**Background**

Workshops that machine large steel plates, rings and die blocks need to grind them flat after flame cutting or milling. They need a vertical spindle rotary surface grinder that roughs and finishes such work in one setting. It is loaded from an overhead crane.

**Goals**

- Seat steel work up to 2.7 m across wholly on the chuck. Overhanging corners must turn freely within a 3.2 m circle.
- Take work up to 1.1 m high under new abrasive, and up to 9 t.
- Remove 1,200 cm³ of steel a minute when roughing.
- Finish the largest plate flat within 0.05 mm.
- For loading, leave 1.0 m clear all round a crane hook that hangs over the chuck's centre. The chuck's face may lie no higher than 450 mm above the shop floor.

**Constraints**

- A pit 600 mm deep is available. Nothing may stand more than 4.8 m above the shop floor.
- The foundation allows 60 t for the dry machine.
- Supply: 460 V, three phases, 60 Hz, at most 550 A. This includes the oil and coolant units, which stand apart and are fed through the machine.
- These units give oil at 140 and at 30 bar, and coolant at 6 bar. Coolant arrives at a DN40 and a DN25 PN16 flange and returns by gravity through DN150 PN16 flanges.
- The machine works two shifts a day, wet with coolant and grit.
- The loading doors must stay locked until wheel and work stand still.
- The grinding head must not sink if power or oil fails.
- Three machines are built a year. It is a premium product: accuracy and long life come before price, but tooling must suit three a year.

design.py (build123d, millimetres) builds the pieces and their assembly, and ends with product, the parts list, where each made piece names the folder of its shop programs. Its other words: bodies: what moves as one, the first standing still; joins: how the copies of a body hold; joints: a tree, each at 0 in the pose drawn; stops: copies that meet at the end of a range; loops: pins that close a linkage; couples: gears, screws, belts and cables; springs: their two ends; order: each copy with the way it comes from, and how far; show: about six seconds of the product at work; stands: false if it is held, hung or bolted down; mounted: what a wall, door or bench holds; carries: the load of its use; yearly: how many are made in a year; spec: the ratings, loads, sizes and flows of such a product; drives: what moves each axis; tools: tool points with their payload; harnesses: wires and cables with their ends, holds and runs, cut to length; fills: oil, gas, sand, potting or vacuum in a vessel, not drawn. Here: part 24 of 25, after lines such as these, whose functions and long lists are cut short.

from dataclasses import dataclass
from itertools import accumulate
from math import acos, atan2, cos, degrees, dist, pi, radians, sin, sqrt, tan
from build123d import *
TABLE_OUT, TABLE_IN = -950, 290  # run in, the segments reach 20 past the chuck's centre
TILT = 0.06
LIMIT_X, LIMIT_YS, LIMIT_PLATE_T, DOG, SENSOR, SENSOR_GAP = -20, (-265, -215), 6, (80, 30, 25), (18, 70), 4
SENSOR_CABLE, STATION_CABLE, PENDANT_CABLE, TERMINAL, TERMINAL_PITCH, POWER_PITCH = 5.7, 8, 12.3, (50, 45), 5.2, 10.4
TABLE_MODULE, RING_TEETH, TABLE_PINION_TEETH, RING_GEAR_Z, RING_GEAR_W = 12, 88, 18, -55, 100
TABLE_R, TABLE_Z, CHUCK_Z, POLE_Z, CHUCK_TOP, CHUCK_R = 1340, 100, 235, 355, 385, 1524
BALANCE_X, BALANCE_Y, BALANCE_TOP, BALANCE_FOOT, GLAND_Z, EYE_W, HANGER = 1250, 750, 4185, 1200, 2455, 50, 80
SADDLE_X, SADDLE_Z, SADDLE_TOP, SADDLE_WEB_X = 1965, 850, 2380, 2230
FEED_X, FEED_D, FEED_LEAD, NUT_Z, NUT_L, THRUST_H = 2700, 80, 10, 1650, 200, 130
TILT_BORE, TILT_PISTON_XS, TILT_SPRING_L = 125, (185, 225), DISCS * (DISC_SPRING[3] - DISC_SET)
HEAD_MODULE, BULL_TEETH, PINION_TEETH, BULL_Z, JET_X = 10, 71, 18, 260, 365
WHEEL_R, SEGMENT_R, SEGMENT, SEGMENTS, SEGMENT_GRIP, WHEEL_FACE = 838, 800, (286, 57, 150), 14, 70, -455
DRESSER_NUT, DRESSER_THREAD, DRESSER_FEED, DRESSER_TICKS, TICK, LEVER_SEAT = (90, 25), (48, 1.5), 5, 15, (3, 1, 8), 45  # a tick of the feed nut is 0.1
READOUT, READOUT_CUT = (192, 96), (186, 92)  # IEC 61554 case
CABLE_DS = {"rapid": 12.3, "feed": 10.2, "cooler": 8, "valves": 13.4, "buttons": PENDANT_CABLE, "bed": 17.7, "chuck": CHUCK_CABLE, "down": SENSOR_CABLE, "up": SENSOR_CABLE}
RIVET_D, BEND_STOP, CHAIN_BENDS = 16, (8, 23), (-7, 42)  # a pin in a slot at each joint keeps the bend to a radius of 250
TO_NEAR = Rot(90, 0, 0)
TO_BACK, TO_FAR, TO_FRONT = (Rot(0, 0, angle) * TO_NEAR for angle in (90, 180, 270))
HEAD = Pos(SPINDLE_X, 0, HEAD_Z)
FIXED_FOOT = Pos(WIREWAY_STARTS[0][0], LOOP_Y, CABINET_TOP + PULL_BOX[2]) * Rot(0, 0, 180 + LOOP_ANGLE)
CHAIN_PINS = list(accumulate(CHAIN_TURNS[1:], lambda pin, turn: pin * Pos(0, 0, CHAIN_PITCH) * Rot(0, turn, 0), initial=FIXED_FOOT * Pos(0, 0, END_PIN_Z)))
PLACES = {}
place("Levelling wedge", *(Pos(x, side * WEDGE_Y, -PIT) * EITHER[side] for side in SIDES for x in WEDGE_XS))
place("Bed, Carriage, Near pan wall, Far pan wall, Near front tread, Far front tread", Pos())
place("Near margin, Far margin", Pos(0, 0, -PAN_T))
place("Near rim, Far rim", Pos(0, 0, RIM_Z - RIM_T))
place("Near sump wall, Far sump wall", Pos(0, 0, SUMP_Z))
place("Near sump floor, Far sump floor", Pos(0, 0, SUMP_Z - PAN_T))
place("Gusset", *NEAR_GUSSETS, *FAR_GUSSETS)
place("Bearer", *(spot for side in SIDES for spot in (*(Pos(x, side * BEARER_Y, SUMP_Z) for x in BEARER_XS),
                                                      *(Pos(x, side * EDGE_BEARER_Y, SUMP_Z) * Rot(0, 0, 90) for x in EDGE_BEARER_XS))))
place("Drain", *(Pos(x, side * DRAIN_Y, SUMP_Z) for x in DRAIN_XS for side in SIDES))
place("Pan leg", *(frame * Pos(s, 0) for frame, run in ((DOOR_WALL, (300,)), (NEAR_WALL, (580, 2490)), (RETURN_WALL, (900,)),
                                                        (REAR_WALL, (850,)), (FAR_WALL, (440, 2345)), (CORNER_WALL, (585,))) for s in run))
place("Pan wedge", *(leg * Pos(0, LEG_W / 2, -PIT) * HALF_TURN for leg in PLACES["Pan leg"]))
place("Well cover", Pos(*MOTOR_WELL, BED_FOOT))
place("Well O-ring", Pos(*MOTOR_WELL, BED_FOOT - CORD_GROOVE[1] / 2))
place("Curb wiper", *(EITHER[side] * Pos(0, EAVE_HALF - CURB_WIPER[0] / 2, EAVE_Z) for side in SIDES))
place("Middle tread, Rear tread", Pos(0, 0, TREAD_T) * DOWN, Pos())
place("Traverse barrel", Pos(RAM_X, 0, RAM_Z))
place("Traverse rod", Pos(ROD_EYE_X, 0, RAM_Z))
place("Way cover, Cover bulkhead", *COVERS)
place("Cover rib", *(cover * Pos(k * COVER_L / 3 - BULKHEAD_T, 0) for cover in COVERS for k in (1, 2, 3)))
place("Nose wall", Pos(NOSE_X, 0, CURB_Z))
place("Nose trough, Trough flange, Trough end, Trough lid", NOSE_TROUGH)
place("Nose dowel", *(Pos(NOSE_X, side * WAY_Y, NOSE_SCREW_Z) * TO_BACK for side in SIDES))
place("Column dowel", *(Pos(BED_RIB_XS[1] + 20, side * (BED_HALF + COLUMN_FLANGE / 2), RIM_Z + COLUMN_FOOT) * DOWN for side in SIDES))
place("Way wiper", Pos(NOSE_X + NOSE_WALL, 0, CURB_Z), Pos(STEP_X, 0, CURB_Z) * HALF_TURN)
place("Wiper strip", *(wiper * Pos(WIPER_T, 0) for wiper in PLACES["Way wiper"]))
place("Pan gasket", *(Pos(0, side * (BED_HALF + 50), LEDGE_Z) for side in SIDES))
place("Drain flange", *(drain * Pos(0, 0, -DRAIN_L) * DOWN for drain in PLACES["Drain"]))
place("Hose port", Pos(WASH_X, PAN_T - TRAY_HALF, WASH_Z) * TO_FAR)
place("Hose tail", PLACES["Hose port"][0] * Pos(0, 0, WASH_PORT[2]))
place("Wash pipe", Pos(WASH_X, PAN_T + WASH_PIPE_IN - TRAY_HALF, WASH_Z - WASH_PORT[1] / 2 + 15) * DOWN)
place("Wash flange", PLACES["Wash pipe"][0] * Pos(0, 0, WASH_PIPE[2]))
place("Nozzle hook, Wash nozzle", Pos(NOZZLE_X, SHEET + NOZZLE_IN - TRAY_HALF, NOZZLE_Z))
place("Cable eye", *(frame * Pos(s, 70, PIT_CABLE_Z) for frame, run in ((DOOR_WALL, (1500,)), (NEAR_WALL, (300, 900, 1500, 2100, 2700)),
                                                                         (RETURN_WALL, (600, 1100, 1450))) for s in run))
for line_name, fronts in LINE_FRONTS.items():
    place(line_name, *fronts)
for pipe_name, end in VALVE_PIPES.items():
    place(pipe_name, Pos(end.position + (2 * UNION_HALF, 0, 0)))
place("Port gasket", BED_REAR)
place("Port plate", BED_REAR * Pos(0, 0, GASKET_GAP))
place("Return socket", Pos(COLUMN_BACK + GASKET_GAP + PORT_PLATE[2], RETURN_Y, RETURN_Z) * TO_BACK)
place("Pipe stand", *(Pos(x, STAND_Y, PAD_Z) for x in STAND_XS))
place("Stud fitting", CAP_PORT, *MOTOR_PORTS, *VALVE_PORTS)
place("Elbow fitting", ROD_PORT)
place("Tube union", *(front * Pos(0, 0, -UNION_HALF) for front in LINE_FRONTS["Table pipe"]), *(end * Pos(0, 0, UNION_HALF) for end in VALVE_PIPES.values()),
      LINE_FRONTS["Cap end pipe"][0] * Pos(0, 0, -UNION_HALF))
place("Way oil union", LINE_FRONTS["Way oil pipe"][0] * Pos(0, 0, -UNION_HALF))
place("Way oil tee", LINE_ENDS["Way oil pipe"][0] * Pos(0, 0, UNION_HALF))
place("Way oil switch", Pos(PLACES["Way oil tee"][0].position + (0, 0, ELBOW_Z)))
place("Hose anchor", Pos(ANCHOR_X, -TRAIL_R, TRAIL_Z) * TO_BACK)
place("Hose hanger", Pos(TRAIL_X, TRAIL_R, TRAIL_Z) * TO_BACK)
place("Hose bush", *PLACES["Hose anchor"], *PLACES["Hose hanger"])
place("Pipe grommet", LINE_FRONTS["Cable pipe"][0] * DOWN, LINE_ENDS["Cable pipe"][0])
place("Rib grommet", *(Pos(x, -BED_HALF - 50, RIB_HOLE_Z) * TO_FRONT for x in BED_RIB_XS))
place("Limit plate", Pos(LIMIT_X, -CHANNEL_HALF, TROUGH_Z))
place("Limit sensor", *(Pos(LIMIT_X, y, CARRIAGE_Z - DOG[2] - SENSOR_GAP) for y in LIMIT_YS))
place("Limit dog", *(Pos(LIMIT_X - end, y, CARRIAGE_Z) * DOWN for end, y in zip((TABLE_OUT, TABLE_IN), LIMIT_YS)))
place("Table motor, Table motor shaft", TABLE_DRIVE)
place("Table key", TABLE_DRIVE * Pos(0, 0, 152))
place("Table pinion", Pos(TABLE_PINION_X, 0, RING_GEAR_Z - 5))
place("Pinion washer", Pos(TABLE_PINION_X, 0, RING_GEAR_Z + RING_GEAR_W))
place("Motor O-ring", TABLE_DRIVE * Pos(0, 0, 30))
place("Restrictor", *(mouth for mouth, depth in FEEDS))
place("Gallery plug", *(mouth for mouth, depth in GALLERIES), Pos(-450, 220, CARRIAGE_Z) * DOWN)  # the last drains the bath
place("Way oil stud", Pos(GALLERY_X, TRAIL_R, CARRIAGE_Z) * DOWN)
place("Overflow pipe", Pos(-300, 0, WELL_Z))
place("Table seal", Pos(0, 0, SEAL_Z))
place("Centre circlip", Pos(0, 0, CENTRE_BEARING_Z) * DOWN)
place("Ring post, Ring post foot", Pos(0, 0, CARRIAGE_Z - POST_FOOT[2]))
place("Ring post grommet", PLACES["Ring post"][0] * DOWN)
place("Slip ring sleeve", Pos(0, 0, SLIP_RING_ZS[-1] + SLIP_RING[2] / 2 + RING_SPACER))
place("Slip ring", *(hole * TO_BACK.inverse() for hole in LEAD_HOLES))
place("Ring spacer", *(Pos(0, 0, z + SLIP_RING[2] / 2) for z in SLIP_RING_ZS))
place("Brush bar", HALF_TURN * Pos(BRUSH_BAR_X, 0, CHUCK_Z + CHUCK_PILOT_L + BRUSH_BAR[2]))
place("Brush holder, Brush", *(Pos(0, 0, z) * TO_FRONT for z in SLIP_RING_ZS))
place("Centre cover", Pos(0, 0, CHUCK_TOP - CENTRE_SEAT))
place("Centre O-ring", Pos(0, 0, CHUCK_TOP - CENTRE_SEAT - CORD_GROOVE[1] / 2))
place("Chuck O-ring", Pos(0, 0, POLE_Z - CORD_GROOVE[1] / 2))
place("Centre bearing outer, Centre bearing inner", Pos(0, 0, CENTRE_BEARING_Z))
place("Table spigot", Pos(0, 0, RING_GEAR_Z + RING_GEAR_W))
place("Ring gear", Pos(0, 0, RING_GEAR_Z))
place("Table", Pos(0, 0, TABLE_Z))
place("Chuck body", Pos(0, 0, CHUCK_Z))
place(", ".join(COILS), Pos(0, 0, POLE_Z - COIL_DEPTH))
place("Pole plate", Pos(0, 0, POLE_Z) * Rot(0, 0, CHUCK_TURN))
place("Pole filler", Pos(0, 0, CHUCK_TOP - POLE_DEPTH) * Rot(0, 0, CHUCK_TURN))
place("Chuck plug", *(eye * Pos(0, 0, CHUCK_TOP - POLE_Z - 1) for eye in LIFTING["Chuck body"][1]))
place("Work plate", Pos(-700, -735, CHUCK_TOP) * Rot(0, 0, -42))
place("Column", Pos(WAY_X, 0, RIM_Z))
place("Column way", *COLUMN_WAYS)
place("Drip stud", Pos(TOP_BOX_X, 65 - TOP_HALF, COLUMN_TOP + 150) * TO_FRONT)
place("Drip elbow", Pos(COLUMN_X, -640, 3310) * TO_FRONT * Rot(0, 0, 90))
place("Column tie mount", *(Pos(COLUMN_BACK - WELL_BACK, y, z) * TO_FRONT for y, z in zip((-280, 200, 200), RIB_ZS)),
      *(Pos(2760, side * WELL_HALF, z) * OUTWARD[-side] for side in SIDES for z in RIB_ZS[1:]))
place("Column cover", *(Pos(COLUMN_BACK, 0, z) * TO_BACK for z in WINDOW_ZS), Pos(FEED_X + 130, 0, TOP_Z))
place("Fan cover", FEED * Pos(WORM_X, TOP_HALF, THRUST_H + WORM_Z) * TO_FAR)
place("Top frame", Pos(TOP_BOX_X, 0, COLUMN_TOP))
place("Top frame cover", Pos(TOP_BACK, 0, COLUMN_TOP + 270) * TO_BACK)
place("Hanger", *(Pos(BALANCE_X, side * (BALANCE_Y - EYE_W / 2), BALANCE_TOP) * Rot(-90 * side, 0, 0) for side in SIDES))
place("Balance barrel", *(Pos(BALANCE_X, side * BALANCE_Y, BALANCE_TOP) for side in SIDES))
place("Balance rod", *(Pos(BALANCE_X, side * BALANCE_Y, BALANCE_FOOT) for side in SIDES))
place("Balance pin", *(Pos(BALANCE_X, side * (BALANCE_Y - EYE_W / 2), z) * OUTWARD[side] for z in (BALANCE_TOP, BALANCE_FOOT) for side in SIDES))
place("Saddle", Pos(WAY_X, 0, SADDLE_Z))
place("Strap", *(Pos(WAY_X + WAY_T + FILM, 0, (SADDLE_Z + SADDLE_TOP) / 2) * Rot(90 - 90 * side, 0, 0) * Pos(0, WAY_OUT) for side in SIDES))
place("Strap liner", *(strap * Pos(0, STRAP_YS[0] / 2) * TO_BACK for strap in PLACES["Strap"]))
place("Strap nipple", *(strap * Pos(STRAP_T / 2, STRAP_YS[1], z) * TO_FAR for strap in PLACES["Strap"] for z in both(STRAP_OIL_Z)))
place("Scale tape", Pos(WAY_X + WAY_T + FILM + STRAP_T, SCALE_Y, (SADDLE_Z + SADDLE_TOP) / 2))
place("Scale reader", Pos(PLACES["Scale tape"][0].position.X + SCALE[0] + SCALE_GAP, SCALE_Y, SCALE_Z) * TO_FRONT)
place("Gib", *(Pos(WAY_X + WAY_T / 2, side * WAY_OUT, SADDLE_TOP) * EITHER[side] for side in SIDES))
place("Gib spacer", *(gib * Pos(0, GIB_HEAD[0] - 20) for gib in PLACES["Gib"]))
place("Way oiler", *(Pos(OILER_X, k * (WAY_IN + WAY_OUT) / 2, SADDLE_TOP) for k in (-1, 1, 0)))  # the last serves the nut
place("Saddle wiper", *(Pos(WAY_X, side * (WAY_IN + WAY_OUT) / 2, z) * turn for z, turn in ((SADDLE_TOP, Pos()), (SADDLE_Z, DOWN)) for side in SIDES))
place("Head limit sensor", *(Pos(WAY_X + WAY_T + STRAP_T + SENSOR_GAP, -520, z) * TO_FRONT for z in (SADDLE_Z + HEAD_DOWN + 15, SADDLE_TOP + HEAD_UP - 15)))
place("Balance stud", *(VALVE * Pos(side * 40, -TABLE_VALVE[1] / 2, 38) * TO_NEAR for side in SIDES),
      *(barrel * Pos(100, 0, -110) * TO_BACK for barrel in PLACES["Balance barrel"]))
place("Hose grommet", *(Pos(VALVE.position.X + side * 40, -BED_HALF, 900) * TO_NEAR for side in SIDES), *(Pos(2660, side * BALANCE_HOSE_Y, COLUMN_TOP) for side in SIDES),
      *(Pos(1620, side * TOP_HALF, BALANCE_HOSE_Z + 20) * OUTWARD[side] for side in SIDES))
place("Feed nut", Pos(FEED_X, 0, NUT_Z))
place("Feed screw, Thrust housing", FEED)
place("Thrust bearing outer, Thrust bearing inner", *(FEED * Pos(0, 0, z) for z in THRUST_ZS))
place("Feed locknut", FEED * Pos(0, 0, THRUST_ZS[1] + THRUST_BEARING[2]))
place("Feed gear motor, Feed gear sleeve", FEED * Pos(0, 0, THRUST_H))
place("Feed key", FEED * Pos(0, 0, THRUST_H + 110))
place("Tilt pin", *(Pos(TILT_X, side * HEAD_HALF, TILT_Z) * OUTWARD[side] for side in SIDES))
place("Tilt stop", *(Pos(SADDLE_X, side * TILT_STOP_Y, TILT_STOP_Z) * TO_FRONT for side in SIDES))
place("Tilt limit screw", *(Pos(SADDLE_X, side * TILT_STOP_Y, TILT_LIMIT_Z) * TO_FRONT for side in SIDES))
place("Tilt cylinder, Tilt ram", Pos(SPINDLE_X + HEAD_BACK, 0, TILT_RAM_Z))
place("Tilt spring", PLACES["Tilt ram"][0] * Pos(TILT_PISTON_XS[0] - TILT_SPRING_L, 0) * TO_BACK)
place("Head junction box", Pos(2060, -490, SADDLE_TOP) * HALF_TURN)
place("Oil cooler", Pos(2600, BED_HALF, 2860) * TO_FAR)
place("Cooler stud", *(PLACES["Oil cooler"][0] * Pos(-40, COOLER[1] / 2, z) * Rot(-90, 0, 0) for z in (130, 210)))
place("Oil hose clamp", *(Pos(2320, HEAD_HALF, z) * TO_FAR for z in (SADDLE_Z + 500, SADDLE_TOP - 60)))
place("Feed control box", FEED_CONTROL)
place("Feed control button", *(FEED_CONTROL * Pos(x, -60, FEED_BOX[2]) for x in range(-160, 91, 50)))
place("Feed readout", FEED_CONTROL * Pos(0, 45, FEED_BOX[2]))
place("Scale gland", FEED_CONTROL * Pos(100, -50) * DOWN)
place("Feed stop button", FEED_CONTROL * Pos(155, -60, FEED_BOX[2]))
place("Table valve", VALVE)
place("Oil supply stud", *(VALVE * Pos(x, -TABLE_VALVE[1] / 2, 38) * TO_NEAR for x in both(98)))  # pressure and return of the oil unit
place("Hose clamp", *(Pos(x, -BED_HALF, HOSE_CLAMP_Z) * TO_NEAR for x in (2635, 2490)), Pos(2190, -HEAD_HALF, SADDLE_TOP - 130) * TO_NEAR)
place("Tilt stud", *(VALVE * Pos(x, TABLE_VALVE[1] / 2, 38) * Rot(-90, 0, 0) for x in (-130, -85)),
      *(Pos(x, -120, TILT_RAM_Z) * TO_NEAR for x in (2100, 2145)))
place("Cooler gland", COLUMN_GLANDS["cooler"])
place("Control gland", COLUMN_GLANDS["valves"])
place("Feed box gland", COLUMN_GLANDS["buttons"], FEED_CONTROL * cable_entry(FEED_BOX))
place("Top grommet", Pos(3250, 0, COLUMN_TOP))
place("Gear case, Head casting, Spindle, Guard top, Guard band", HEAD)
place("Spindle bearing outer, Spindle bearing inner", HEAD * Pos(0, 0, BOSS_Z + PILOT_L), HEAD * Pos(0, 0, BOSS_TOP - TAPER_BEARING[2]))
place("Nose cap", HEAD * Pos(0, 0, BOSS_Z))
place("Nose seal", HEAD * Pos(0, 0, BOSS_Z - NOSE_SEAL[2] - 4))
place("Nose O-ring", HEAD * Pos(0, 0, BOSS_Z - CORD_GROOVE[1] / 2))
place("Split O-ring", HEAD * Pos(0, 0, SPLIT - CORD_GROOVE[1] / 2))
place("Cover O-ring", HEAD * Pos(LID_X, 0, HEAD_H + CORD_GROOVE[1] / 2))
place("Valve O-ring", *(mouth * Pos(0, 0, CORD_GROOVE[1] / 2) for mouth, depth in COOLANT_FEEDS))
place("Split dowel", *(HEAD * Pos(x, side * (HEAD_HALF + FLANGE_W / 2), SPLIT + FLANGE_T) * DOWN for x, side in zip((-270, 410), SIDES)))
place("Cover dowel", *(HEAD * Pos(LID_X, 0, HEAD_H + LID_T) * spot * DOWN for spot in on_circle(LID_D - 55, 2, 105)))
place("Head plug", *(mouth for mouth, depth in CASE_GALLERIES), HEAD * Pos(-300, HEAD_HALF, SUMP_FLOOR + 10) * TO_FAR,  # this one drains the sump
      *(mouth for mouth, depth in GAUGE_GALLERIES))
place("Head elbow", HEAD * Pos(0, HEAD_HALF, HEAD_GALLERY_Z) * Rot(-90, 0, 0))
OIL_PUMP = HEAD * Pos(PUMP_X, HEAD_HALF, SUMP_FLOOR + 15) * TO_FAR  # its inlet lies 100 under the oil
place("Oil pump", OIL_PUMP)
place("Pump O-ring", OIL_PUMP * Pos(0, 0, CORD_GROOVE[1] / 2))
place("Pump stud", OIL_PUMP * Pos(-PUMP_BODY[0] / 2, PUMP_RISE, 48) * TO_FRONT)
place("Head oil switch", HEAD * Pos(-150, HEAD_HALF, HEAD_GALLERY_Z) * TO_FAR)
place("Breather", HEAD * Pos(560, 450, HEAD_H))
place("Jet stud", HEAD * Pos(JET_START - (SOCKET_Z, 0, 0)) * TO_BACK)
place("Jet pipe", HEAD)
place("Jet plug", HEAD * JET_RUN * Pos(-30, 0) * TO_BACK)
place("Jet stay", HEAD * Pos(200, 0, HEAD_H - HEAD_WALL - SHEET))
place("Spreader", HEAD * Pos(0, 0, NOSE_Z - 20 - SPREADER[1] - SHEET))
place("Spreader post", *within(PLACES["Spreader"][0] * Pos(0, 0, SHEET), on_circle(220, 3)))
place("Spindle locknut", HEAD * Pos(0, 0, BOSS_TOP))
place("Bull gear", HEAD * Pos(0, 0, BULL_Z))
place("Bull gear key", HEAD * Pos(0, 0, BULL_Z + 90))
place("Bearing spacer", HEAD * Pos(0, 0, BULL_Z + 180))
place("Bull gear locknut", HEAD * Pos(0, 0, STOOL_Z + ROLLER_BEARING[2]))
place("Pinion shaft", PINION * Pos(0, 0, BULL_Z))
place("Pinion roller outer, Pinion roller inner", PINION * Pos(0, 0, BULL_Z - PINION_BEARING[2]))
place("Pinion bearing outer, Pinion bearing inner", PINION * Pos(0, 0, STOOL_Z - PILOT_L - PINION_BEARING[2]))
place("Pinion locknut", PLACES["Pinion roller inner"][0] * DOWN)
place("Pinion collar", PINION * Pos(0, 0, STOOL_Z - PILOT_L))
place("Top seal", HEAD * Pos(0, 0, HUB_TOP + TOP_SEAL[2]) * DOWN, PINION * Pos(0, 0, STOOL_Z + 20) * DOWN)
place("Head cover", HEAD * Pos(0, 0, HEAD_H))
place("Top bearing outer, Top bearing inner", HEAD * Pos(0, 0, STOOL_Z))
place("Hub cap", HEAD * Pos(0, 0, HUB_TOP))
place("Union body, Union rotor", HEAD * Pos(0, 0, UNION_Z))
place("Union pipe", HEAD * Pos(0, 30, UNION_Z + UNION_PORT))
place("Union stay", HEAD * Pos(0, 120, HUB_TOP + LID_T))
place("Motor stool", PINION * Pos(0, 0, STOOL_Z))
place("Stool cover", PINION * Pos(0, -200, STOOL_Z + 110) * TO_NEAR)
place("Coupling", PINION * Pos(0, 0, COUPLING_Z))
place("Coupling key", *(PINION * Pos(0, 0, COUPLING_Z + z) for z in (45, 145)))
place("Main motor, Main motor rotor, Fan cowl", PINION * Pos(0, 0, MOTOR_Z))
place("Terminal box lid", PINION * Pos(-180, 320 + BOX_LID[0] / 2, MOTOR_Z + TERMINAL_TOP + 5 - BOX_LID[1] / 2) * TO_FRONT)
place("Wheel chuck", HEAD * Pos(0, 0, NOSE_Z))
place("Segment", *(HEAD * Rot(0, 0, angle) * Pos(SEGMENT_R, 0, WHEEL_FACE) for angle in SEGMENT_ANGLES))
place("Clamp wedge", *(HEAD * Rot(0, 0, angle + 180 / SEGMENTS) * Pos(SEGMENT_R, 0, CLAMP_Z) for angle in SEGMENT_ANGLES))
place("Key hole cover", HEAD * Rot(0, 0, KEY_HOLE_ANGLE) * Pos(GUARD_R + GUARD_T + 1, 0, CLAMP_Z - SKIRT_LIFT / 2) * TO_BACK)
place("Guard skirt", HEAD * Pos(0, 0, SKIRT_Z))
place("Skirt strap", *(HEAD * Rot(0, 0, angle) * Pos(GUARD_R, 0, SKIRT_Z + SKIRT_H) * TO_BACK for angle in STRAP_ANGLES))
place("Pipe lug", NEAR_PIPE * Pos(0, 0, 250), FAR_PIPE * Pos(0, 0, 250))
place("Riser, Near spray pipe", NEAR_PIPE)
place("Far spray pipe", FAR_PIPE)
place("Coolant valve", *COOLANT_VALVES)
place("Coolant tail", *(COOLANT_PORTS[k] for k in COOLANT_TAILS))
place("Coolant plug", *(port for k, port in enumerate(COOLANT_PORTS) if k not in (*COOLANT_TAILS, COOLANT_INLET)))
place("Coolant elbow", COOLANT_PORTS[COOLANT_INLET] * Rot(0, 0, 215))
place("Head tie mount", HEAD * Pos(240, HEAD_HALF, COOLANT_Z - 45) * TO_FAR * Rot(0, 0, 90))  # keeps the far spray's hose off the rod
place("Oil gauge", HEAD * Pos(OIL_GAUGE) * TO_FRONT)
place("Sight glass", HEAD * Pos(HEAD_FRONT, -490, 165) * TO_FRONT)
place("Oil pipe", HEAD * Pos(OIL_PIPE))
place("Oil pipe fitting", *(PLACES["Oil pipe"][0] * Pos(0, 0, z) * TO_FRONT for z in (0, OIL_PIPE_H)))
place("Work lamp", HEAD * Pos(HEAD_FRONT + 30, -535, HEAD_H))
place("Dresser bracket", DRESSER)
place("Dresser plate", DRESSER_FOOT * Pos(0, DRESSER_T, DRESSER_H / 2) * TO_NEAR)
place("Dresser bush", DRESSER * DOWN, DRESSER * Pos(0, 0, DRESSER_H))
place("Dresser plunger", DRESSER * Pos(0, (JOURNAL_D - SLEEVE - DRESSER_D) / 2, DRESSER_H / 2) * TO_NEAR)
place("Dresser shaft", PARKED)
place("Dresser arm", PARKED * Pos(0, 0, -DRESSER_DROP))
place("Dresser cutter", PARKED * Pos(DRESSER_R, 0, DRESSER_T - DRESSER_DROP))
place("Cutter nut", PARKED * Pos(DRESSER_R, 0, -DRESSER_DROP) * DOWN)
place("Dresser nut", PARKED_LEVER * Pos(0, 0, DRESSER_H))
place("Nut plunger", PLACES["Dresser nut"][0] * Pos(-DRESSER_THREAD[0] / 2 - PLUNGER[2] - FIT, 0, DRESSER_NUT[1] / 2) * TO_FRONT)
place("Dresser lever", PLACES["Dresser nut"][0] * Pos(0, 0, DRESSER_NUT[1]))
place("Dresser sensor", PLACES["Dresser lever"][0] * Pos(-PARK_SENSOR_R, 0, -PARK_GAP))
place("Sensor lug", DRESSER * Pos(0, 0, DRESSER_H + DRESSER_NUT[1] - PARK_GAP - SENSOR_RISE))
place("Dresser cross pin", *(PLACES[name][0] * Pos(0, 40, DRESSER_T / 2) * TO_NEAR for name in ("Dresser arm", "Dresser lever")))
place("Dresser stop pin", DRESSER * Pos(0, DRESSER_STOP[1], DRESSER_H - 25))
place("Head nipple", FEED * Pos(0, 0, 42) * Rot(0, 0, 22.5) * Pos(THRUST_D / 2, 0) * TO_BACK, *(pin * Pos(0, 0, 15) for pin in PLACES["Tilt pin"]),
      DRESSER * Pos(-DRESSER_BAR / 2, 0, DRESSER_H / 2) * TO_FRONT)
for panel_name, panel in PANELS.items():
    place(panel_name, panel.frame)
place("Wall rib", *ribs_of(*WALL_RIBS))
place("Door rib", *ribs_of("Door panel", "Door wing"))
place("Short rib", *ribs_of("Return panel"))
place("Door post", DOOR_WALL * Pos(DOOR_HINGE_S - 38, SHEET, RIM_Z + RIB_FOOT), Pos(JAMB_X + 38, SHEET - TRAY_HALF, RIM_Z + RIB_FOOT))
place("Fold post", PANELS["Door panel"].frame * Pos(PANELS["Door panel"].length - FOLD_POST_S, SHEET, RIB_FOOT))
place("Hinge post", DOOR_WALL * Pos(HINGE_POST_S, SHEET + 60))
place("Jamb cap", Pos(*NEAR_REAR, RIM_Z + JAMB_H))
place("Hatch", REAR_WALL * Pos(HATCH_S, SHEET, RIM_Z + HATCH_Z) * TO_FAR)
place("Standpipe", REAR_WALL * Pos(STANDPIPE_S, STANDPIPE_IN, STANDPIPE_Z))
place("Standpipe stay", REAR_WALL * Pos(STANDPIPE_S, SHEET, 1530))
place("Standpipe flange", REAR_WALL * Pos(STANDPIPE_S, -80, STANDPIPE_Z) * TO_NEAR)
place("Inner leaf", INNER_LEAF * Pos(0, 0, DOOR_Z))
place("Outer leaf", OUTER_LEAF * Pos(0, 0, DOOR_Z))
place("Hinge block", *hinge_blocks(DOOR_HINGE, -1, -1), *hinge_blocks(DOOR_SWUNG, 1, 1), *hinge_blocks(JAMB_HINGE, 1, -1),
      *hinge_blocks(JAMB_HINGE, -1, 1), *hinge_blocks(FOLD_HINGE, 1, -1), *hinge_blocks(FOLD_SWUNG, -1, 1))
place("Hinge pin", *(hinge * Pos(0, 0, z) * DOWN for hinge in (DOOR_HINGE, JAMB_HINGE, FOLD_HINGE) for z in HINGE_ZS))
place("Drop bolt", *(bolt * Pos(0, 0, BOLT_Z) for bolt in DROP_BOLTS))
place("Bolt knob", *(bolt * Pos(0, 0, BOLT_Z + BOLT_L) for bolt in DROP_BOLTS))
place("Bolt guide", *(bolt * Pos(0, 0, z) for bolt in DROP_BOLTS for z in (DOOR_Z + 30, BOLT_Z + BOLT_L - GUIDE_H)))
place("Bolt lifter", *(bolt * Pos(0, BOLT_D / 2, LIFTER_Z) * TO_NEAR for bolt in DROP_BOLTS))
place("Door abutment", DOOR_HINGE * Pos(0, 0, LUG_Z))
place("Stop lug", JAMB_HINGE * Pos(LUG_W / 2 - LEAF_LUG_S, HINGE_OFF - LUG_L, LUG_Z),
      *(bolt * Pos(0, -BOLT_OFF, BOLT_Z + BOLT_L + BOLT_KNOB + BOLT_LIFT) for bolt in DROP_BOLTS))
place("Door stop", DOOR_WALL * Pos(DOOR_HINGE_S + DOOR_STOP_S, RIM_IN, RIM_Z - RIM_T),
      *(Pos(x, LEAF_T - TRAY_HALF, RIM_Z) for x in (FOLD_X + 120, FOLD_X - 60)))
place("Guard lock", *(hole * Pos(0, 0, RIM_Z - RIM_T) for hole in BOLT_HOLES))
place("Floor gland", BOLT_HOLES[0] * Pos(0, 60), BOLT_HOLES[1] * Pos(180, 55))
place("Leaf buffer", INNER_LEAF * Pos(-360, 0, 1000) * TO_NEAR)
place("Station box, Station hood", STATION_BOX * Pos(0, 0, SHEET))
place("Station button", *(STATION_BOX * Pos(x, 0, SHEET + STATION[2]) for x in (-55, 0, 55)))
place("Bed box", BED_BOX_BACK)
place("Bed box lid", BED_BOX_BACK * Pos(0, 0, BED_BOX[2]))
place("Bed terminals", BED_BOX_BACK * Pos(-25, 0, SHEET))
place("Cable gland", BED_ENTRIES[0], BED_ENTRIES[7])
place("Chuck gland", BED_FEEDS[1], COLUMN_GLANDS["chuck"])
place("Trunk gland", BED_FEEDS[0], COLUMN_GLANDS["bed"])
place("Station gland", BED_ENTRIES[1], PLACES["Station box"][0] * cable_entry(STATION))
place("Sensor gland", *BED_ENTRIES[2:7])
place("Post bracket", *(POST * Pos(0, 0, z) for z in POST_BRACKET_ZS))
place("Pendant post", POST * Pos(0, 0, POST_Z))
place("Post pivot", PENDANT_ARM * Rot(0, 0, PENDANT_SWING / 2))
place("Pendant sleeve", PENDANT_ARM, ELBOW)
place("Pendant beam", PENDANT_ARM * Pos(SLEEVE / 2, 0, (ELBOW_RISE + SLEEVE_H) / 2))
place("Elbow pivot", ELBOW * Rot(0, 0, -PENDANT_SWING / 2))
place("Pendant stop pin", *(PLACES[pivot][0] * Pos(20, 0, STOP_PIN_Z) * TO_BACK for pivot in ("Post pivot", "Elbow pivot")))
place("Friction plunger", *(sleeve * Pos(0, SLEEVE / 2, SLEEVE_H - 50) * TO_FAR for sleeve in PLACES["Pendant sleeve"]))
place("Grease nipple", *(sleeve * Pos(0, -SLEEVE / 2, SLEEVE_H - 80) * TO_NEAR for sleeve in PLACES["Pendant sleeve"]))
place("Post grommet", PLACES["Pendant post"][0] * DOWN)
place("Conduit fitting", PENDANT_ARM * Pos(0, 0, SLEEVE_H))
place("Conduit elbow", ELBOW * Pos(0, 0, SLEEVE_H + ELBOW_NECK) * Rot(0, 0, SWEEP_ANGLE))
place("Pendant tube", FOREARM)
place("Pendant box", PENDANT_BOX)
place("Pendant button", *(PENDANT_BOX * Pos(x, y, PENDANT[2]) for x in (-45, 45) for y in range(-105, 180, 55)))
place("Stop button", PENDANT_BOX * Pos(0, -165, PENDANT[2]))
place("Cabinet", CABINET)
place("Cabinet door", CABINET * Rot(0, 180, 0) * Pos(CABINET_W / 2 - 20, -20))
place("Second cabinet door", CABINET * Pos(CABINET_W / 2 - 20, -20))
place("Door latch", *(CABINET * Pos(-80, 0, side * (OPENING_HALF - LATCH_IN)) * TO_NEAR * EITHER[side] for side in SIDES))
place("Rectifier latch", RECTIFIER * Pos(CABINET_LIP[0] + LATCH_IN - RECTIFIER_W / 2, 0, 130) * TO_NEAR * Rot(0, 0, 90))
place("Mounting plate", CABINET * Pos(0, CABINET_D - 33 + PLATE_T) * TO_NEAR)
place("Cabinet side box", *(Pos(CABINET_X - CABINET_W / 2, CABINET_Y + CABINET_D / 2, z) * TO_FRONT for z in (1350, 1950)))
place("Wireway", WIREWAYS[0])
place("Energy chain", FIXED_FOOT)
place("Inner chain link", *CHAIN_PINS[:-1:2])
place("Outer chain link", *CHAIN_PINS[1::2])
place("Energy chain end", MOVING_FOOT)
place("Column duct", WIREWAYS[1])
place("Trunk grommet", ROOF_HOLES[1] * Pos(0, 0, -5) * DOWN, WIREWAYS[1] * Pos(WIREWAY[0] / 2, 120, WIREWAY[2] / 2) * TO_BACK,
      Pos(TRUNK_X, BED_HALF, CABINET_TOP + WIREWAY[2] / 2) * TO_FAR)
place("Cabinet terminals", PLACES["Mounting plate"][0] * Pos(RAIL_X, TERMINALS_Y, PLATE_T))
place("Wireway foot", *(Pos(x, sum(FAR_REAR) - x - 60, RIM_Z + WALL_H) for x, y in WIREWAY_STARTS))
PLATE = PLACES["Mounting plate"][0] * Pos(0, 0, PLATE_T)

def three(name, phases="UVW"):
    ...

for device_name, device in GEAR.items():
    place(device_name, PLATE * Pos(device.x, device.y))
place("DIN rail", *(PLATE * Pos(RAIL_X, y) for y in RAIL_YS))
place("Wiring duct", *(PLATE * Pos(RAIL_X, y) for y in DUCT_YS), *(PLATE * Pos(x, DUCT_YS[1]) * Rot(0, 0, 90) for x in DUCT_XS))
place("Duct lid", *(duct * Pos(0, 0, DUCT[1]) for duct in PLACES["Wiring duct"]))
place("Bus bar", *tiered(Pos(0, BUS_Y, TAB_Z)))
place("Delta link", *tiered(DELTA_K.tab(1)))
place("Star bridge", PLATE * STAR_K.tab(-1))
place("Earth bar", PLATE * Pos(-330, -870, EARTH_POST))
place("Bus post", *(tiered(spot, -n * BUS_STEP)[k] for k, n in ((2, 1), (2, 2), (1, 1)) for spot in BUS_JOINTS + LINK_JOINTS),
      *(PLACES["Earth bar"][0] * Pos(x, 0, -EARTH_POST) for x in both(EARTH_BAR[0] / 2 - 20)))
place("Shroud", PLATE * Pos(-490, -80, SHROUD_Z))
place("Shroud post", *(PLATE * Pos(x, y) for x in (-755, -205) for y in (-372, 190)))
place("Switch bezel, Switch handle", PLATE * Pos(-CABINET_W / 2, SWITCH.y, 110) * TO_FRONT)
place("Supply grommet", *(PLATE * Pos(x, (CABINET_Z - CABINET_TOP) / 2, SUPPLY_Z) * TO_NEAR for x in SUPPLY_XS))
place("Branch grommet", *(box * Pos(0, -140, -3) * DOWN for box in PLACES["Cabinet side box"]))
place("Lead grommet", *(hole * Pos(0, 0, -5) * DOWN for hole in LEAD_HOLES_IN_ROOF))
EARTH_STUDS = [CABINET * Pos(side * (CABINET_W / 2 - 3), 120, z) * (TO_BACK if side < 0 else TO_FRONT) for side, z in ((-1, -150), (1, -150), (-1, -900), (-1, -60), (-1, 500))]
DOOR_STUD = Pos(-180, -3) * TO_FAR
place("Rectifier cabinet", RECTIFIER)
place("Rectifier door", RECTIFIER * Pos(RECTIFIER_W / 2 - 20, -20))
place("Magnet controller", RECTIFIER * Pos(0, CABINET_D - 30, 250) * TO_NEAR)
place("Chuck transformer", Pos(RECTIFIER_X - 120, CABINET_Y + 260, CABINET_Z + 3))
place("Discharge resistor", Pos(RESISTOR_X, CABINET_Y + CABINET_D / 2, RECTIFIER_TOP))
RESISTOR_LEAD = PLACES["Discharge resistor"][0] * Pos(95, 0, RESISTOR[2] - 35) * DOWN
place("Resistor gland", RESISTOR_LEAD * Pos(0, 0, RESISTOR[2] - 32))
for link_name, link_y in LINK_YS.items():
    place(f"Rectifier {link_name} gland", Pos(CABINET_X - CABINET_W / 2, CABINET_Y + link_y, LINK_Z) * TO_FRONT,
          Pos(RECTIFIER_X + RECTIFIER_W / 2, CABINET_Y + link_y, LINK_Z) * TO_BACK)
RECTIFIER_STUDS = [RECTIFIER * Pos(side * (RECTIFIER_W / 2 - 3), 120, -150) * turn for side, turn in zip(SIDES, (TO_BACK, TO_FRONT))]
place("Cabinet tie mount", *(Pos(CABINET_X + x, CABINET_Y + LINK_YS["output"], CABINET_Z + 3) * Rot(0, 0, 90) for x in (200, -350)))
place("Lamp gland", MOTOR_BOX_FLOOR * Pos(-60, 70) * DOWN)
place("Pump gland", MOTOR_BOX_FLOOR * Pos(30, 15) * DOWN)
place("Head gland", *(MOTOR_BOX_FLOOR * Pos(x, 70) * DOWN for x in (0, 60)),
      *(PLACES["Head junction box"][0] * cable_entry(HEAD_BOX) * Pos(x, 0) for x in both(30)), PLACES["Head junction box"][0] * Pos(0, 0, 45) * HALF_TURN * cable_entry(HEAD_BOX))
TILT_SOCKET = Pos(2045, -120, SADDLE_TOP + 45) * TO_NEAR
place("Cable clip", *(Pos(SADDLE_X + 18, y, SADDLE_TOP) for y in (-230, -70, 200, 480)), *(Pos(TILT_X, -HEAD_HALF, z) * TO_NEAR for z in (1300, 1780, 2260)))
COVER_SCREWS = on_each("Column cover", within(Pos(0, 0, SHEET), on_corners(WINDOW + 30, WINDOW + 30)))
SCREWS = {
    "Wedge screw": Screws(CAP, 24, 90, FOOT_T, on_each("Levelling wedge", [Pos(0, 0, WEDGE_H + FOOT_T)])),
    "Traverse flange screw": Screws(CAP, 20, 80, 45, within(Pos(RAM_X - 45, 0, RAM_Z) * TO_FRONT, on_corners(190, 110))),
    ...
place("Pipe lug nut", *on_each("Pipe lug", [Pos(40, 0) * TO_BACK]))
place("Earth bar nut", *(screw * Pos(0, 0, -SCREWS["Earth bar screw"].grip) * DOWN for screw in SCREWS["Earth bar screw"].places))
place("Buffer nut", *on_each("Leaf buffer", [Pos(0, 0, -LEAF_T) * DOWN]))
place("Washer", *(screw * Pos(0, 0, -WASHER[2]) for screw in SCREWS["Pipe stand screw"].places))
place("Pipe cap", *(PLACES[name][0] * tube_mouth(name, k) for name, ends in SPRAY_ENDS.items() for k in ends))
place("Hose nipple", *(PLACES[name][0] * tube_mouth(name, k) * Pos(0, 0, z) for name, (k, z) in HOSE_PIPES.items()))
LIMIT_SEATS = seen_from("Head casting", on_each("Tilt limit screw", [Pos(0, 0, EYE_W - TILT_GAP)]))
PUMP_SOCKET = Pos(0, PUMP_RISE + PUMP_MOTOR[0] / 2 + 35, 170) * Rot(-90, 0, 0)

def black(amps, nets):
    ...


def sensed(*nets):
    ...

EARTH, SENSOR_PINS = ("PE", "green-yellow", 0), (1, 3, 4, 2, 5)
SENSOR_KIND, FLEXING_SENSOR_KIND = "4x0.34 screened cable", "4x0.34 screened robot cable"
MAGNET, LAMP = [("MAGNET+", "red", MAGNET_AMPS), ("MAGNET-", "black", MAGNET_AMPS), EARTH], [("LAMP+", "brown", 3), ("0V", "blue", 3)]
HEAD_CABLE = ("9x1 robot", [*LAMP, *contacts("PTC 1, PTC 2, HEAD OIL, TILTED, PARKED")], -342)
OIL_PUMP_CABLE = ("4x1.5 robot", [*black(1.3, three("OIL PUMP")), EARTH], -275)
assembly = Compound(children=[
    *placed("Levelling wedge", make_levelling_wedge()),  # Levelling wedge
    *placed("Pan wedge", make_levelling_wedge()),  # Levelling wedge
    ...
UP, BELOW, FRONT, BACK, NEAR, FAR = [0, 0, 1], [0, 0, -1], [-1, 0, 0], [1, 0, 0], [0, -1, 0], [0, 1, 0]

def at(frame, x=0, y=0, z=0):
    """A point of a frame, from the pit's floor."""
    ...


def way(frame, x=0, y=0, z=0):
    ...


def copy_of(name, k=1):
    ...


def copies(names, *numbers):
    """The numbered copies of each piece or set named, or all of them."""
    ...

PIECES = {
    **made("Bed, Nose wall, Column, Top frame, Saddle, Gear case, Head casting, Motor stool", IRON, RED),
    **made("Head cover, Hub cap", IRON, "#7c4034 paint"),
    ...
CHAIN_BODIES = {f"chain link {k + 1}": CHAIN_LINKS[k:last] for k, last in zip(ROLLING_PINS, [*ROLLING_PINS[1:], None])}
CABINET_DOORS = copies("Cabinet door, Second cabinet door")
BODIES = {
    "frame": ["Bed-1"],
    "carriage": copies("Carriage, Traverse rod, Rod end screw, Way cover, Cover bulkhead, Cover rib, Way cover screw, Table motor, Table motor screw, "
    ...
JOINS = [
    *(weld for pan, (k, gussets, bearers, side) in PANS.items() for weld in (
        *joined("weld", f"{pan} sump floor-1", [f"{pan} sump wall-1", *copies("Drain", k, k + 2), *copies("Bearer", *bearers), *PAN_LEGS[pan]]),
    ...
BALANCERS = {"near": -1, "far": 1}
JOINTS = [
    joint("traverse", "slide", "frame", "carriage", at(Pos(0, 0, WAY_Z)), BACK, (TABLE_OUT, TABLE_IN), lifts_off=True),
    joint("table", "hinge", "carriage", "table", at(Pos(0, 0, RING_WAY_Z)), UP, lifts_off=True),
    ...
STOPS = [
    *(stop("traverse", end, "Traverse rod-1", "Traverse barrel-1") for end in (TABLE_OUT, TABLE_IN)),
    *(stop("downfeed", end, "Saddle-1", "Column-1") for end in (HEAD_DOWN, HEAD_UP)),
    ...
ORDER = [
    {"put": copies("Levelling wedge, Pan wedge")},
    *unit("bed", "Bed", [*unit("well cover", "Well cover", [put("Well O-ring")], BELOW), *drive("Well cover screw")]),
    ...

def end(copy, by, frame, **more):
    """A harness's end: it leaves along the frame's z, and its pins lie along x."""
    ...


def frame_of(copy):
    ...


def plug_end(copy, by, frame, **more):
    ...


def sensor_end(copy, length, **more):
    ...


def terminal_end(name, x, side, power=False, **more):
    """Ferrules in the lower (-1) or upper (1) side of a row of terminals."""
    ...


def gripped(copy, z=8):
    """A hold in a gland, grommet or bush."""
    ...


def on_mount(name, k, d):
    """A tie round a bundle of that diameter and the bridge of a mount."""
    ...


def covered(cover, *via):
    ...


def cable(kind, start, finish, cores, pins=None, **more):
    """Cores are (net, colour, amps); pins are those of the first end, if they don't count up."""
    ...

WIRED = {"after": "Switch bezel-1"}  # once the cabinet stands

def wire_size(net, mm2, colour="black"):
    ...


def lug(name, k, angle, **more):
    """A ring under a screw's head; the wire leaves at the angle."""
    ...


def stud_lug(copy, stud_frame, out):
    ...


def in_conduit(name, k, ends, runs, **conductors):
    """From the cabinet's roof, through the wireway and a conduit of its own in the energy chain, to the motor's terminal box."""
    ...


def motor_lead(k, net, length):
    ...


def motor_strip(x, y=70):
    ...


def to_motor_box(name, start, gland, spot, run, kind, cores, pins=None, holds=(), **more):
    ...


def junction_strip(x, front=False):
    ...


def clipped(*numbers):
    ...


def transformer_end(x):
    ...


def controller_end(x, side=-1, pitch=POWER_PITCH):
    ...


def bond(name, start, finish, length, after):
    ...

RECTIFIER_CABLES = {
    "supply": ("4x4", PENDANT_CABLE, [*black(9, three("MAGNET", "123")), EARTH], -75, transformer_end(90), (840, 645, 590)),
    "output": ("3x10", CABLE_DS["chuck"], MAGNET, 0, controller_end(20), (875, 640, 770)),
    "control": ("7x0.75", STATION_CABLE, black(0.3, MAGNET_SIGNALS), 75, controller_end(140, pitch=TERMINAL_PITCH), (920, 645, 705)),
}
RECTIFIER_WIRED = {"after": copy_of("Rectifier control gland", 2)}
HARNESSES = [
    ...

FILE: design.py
    *(bond(f"Door bond {k}", stud_lug("Cabinet-1", EARTH_STUDS[k - 1], BELOW), stud_lug(door, frame_of(door) * DOOR_STUD, BELOW), 415, WIRED)
      for k, door in enumerate(CABINET_DOORS, 1)),
    {"name": "Rectifier cables", **RECTIFIER_WIRED,
     "ends": {name: one for key, (kind, d, cores, x, far_end, lengths) in RECTIFIER_CABLES.items() for name, one in (
         (key, far_end),
         (f"{key} terminals", end("Magnet terminals-1", "ferrule", frame_of("Magnet terminals-1") * Pos(x, -45, 40) * TO_NEAR, pitch=POWER_PITCH)))},
     "holds": {**{f"tie {k}": on_mount("Cabinet tie mount", k, 24) for k in (1, 2)},
               **{f"{key} gland {k}": gripped(copy_of(f"Rectifier {key} gland", k)) for key in RECTIFIER_CABLES for k in (1, 2)}},
     "runs": [covered("ties", "tie 1", 555, "tie 2"),
              *(run for key, (*rest, (first, second, last)) in RECTIFIER_CABLES.items() for run in (
                  [f"{key} terminals", first, "tie 1"], ["tie 2", second, f"{key} gland 1", 403, f"{key} gland 2", last, key]))],
     "cables": [cable(f"{kind} cable", f"{key} terminals", key, cores, d=d) for key, (kind, d, cores, *rest) in RECTIFIER_CABLES.items()]},
    {"name": "Transformer cable", **RECTIFIER_WIRED, "ends": {"secondary": transformer_end(0), "bridge": controller_end(-120)},
     "runs": [["secondary", 430, "bridge"]], "cables": [cable("4x6 cable", "secondary", "bridge", [*black(21, three("SECONDARY")), EARTH])]},
    {"name": "Resistor cable", **RECTIFIER_WIRED, "ends": {"resistor": end("Discharge resistor-1", "lead", RESISTOR_LEAD), "bridge": controller_end(150, 1)},
     "holds": {"roof": gripped(copy_of("Resistor gland"))}, "runs": [["resistor", 148, "roof", 270, "bridge"]],
     "cables": [cable("3x4 silicone cable", "resistor", "bridge", [*black(5, "DISCHARGE 1, DISCHARGE 2"), EARTH], d=PENDANT_CABLE)]},
    bond("Rectifier bond", stud_lug("Rectifier cabinet-1", RECTIFIER_STUDS[0], FAR), transformer_end(-100), 395, RECTIFIER_WIRED),
    bond("Rectifier door bond", stud_lug("Rectifier cabinet-1", RECTIFIER_STUDS[1], BELOW),
         stud_lug("Rectifier door-1", frame_of("Rectifier door-1") * DOOR_STUD, BELOW), 415, RECTIFIER_WIRED),
    *(motor_lead(k, *lead) for k, lead in enumerate((("U1", 1105), ("V1", 1075), ("W1", 1070), ("W2", 1050), ("U2", 1045), ("V2", 1035)), 1)),
    in_conduit("Head cable and earth", 7,
               {"earth": lug("Earth screw", 4, 315), "frame": motor_strip(-92) | {"mm2": 95} | WIRED,
                "terminals": terminal_end("Cabinet terminals", HEAD_CABLE[2], 1), "strip": motor_strip(30, 92) | WIRED,
                "pump terminals": terminal_end("Cabinet terminals", OIL_PUMP_CABLE[2], 1, True), "pump strip": motor_strip(-35, 92) | WIRED},
               [["earth", 2200, at(PLATE, -130, -700, 110), at(PLATE, -110, 500, 110), "roof"], ["terminals", 540, "roof"], ["motor hub", 325, "frame"],
                ["motor hub", 305, "strip"], ["pump terminals", 575, "roof"], ["motor hub", 250, "pump strip"]],
               wires=[["PE", "earth.1", "frame.1", wire_size("PE", 70), 0]],
               cables=[cable(f"{kind} cable", f"{key}strip", f"{key}terminals", cores) for key, (kind, cores, x) in (("", HEAD_CABLE), ("pump ", OIL_PUMP_CABLE))]),
    to_motor_box("Oil pump cable", plug_end("Oil pump-1", "M12 power 4", OIL_PUMP * PUMP_SOCKET), copy_of("Pump gland"), (30, 48),
                 [1210, at(HEAD, 500, 740, 620), at(HEAD, 410, 680, 980), at(HEAD, 410, 520, 1080)], f"{OIL_PUMP_CABLE[0]} cable", OIL_PUMP_CABLE[1], d=CABLE_DS["cooler"]),
    {"name": "Dresser sensor cable", **WIRED,
     "ends": {"sensor": sensor_end(copy_of("Dresser sensor"), SENSOR[1]), "strip": junction_strip(0, front=True)},
     "holds": {"box": gripped(copy_of("Head gland", 5)), **clipped(5, 6, 7)},
     "runs": [["sensor", 530, "clip 5", 481, "clip 6", 481, "clip 7", 250, "box", 87, "strip"]],
     "cables": [cable(FLEXING_SENSOR_KIND, "sensor", "strip", sensed("PARKED"), SENSOR_PINS)]},
    {"name": "Scale cable", **WIRED, "holds": {"box": gripped(copy_of("Scale gland"))},
     "ends": {"reader": sensor_end("Scale reader-1", SENSOR[1]), "readout": end("Feed readout-1", "screw", frame_of("Feed readout-1") * Pos(70, -READOUT_CUT[1] / 2, -50) * TO_NEAR,
                                                                               pitch=TERMINAL_PITCH)},
     "runs": [["reader", 745, at(Pos(2680, -430, 2020)), "box", 140, "readout"]],
     "cables": [cable(SENSOR_KIND, "reader", "readout", sensed("SCALE A", "SCALE B"), SENSOR_PINS)]},

    to_motor_box("Lamp cable", end("Work lamp-1", "lead", PLACES["Work lamp"][0] * Pos(0, 22, 8) * TO_FAR), copy_of("Lamp gland", 1), [-60],
                 [2040, at(HEAD, -400, -250, 600), at(HEAD, -200, 220, 690), at(HEAD, 330, 450, 700)], "3x2.5 rubber cable", [*LAMP, EARTH], d=PENDANT_CABLE),
    to_motor_box("Head oil switch cable", plug_end(copy_of("Head oil switch"), "M12 4", PLACES["Head oil switch"][0] * Pos(0, 0, 80), exit=UP),
                 copy_of("Head gland", 1), [0],
                 [1595, at(HEAD, -120, 660, 560), at(HEAD, 330, 500, 700)], SENSOR_KIND, sensed("HEAD OIL"), SENSOR_PINS),
    to_motor_box("Saddle cable", junction_strip(30, front=True), copy_of("Head gland", 2), [60],
                 [125, "box", 205, "clip 1", 161, "clip 2", 271, "clip 3", 281, "clip 4", 845, at(Pos(1760, 440, SADDLE_TOP + 40)), at(Pos(1690, 440, 2080))],
                 FLEXING_SENSOR_KIND, sensed("TILTED", "PARKED"), holds={"box": gripped(copy_of("Head gland", 4)), **clipped(1, 2, 3, 4)}),
    {"name": "Tilt switch cable", **WIRED, "holds": {"box": gripped(copy_of("Head gland", 3))}, "runs": [["switch", 255, "box", 110, "strip"]],
     "ends": {"switch": plug_end("Tilt cylinder-1", "M12 4", TILT_SOCKET * Pos(0, 0, 12)), "strip": junction_strip(-30)},
     "cables": [cable(SENSOR_KIND, "switch", "strip", sensed("TILTED"), SENSOR_PINS)]},
]

product = {
    "name": "Vertical spindle rotary surface grinder, 120 in, geared head",
    "yearly": 3,
    "pieces": PIECES,
    "bodies": BODIES,
    "joins": JOINS,
    "joints": JOINTS,
    "stops": STOPS,
    "loops": [*({"between": [f"{name} rod", "head"], "at": at(Pos(BALANCE_X, side * BALANCE_Y, BALANCE_FOOT)), "axis": FAR} for name, side in BALANCERS.items()),
              *({"between": [list(CHAIN_BODIES)[-1], "head"], "at": at(CHAIN_PINS[-1], z=z), "axis": way(FIXED_FOOT, y=1)} for z in (0, BEND_STOP[1]))],
    "couples": [
        {"follows": "table pinion", "drive": "table", "ratio": -RING_TEETH / TABLE_PINION_TEETH, "between": ["Table pinion-1", "Ring gear-1"]},
        {"follows": "pinion", "drive": "spindle", "ratio": -BULL_TEETH / PINION_TEETH, "between": ["Pinion shaft-1", "Bull gear-1"]},
        {"follows": "feed screw", "drive": "downfeed", "ratio": -360 / FEED_LEAD, "between": ["Feed screw-1", "Feed nut-1"]},
        {"follows": "dresser nut", "drive": "dresser.slide", "ratio": -360 / DRESSER_THREAD[1], "between": ["Dresser nut-1", "Dresser shaft-1"]},
    ],
    "springs": [{"copy": "Tilt spring-1", "from": ["saddle", at(PLACES["Tilt spring"][0])], "to": ["head", at(PLACES["Tilt spring"][0], z=TILT_SPRING_L)]}],
    "drives": [
        {"joint": "traverse", "by": ["Traverse barrel-1", "Traverse rod-1"], "rated": 37000, "peak": 55000, "speed": 100, "brake": False},
        {"joint": "table", "by": ["Table motor-1", "Table motor shaft-1"], "rated": 11800, "peak": 15000, "speed": 48, "brake": False},
        {"joint": "downfeed", "by": ["Feed gear motor-1", "Feed gear sleeve-1"], "rated": 170000, "peak": 300000, "speed": 9.7, "brake": True},
        {"joint": "tilt", "by": ["Tilt cylinder-1", "Tilt ram-1"], "rated": 68000, "peak": 80000, "speed": 0.1, "brake": True},
        {"joint": "spindle", "by": ["Main motor-1", "Main motor rotor-1"], "rated": 7000, "peak": 15000, "speed": 1795, "brake": False},
    ],
    "tools": [{"on": "Pole plate-1", "at": at(Pos(0, 0, CHUCK_TOP)), "payload_kg": 10000},
              {"on": "Wheel chuck-1", "at": at(HEAD, z=WHEEL_FACE), "payload_kg": 70}],
    "stands": False, "mounted": copies("Levelling wedge, Pan wedge, Cabinet, Rectifier cabinet"),
    "carries": [{"on": ["Pole plate-1"], "newtons": 98000}],
    # Supplies
    #   460 V, 3 phases, 60 Hz, 470 A from the shop, by two sets of 3 x 185 mm2 and earth, to the 600 A main switch and the bus bars.
    #   230 V DC, 26 A from the rectifier's transformer and controller, fed by 4 x 4 mm2 from a 16 A breaker; 24 V DC, 20 A from the control supply.
    #   24 V branches: sensors and buttons 2 A (0.34 mm2 at the least); logic, live outputs and coils 4 A each (0.75 mm2); valves 8 A (1 mm2).
    #   120 V, 1000 VA from the coil transformer, for the three wheel contactors (700 VA each to close, two at a time), through relays of 4 W.
    #   Oil and coolant from two units that stand apart, each fed by 4 x 16 mm2 from a 60 A switch on the cabinet's side.
    #   Oil at 140 bar turns the table; the manifold reduces it to 70 bar for traverse and tilt, and to 30 bar for the balance cylinders.
    #   These carry 40 of the 100 kN of head and saddle; the rest keeps tilt pins and feed nut loaded one way under a cut of 30 kN.
    #   Way oil (ISO VG 68) at 30 bar floats carriage and table by 0.03 to 0.05, with 3 to 11 bar in the pockets. The head has its own oil, ISO VG 32.
    #   Coolant: about 780 litres a minute at 6 bar, two fifths of it through the spindle.
    # Loads, each with its drive or input and its cable
    #   Main motor, 345 A: star-delta contactors, overload and DC brake; 6 x 150 mm2 and 70 mm2 earth by wireway and energy chain.
    #   Once the line contactor reports open, the brake closes the star contactor from the 120 V, which no stop cuts, and locks the line contactor out.
    #   Its thermistors, work lamp (3 A), head oil, tilt and dresser switches: 24 V and inputs; 9 x 1 mm2 by the same way, then 3 x 2.5 and 4 x 0.34 mm2.
    #   Head oil pump, 1.3 A: starter; 4 x 1.5 mm2 by the same way. It runs before the wheel starts and until it stands.
    #   Rapid motor, 13 A, with brake: drive contactor and reversing starter in series, both with mirror contacts; 7 x 2.5 mm2 by duct and column.
    #   Feed motor, 1 A, with clutch: inverter; 7 x 1.5 mm2 by the same way.
    #   Oil cooler's fan, 1.3 A: starter; 4 x 1.5 mm2 by the same way.
    #   Solenoid valves: controller's outputs; 18 x 1 mm2. Feed box: inputs; 18 x 0.75 mm2. Head limits: inputs; 4 x 0.34 mm2 each; all by the same way.
    #   Head's scale: 4 x 0.34 mm2 to the feed box's readout, whose two presets slow the feed and stop it at size.
    #   Eleven chuck coils: magnet controller with current-loss relay; 3 x 10 mm2 to the bed's box, 3 x 6 mm2 by trailing cable to the slip rings.
    #   Pendant (18 x 0.75), nose station (7 x 0.75), carriage limits and way oil switch (4 x 0.34 each): inputs; 41 x 0.75 mm2 from the bed's box.
    #   Stop buttons on pendant and feed box, two guard locks: safety relay, which drops starters and valves; by the same cables.
    #   It also drops the drive contactor and the two supply valves ahead of them, and reads back every contactor and spool before a reset.
    #   With a door open and the wheel at rest, the station's enabling button opens the creep valve alone: 25 mm/s of traverse, or 1.4 rpm.
    #   Magnet, wheel brake, head oil and lamp are on the live common. The locks open on request, once wheel and table stand and the spools are shut.
    #   Oil unit's starter: safety relay's timed output, which a stop button drops after 5 s; 2 x 0.75 mm2 to the pilot contacts of its socket.
    #   Cabinet's door switch: the main switch's shunt release; 2 x 1 mm2.
    #   Coolant unit's starter: controller's output; 2 x 0.75 mm2 to the pilot contacts of its socket. Column and bed: their own earth, 16 mm2 by the duct.
    "harnesses": HARNESSES,
    "fills": [{"in": "Chuck body-1", "of": "potting", "litres": 57}, {"in": "Carriage-1", "of": "mineral oil", "litres": 190},
              {"in": "Gear case-1", "of": "mineral oil", "litres": 100}],
    "order": ORDER,
    "show": [
        {"move": {"downfeed": 400, "tilt": 0, "traverse": TABLE_OUT}, "seconds": 1.5},
        {"move": {"downfeed": 100, "tilt": 0, "traverse": TABLE_IN}, "seconds": 1.5},
        {"move": {"downfeed": 0, "tilt": TILT, "table": 90, "spindle": -720}, "seconds": 1, "steady": True},
        {"move": {"downfeed": -14.9, "tilt": 0, "table": 360, "spindle": -2880}, "seconds": 3, "steady": True},
    ],
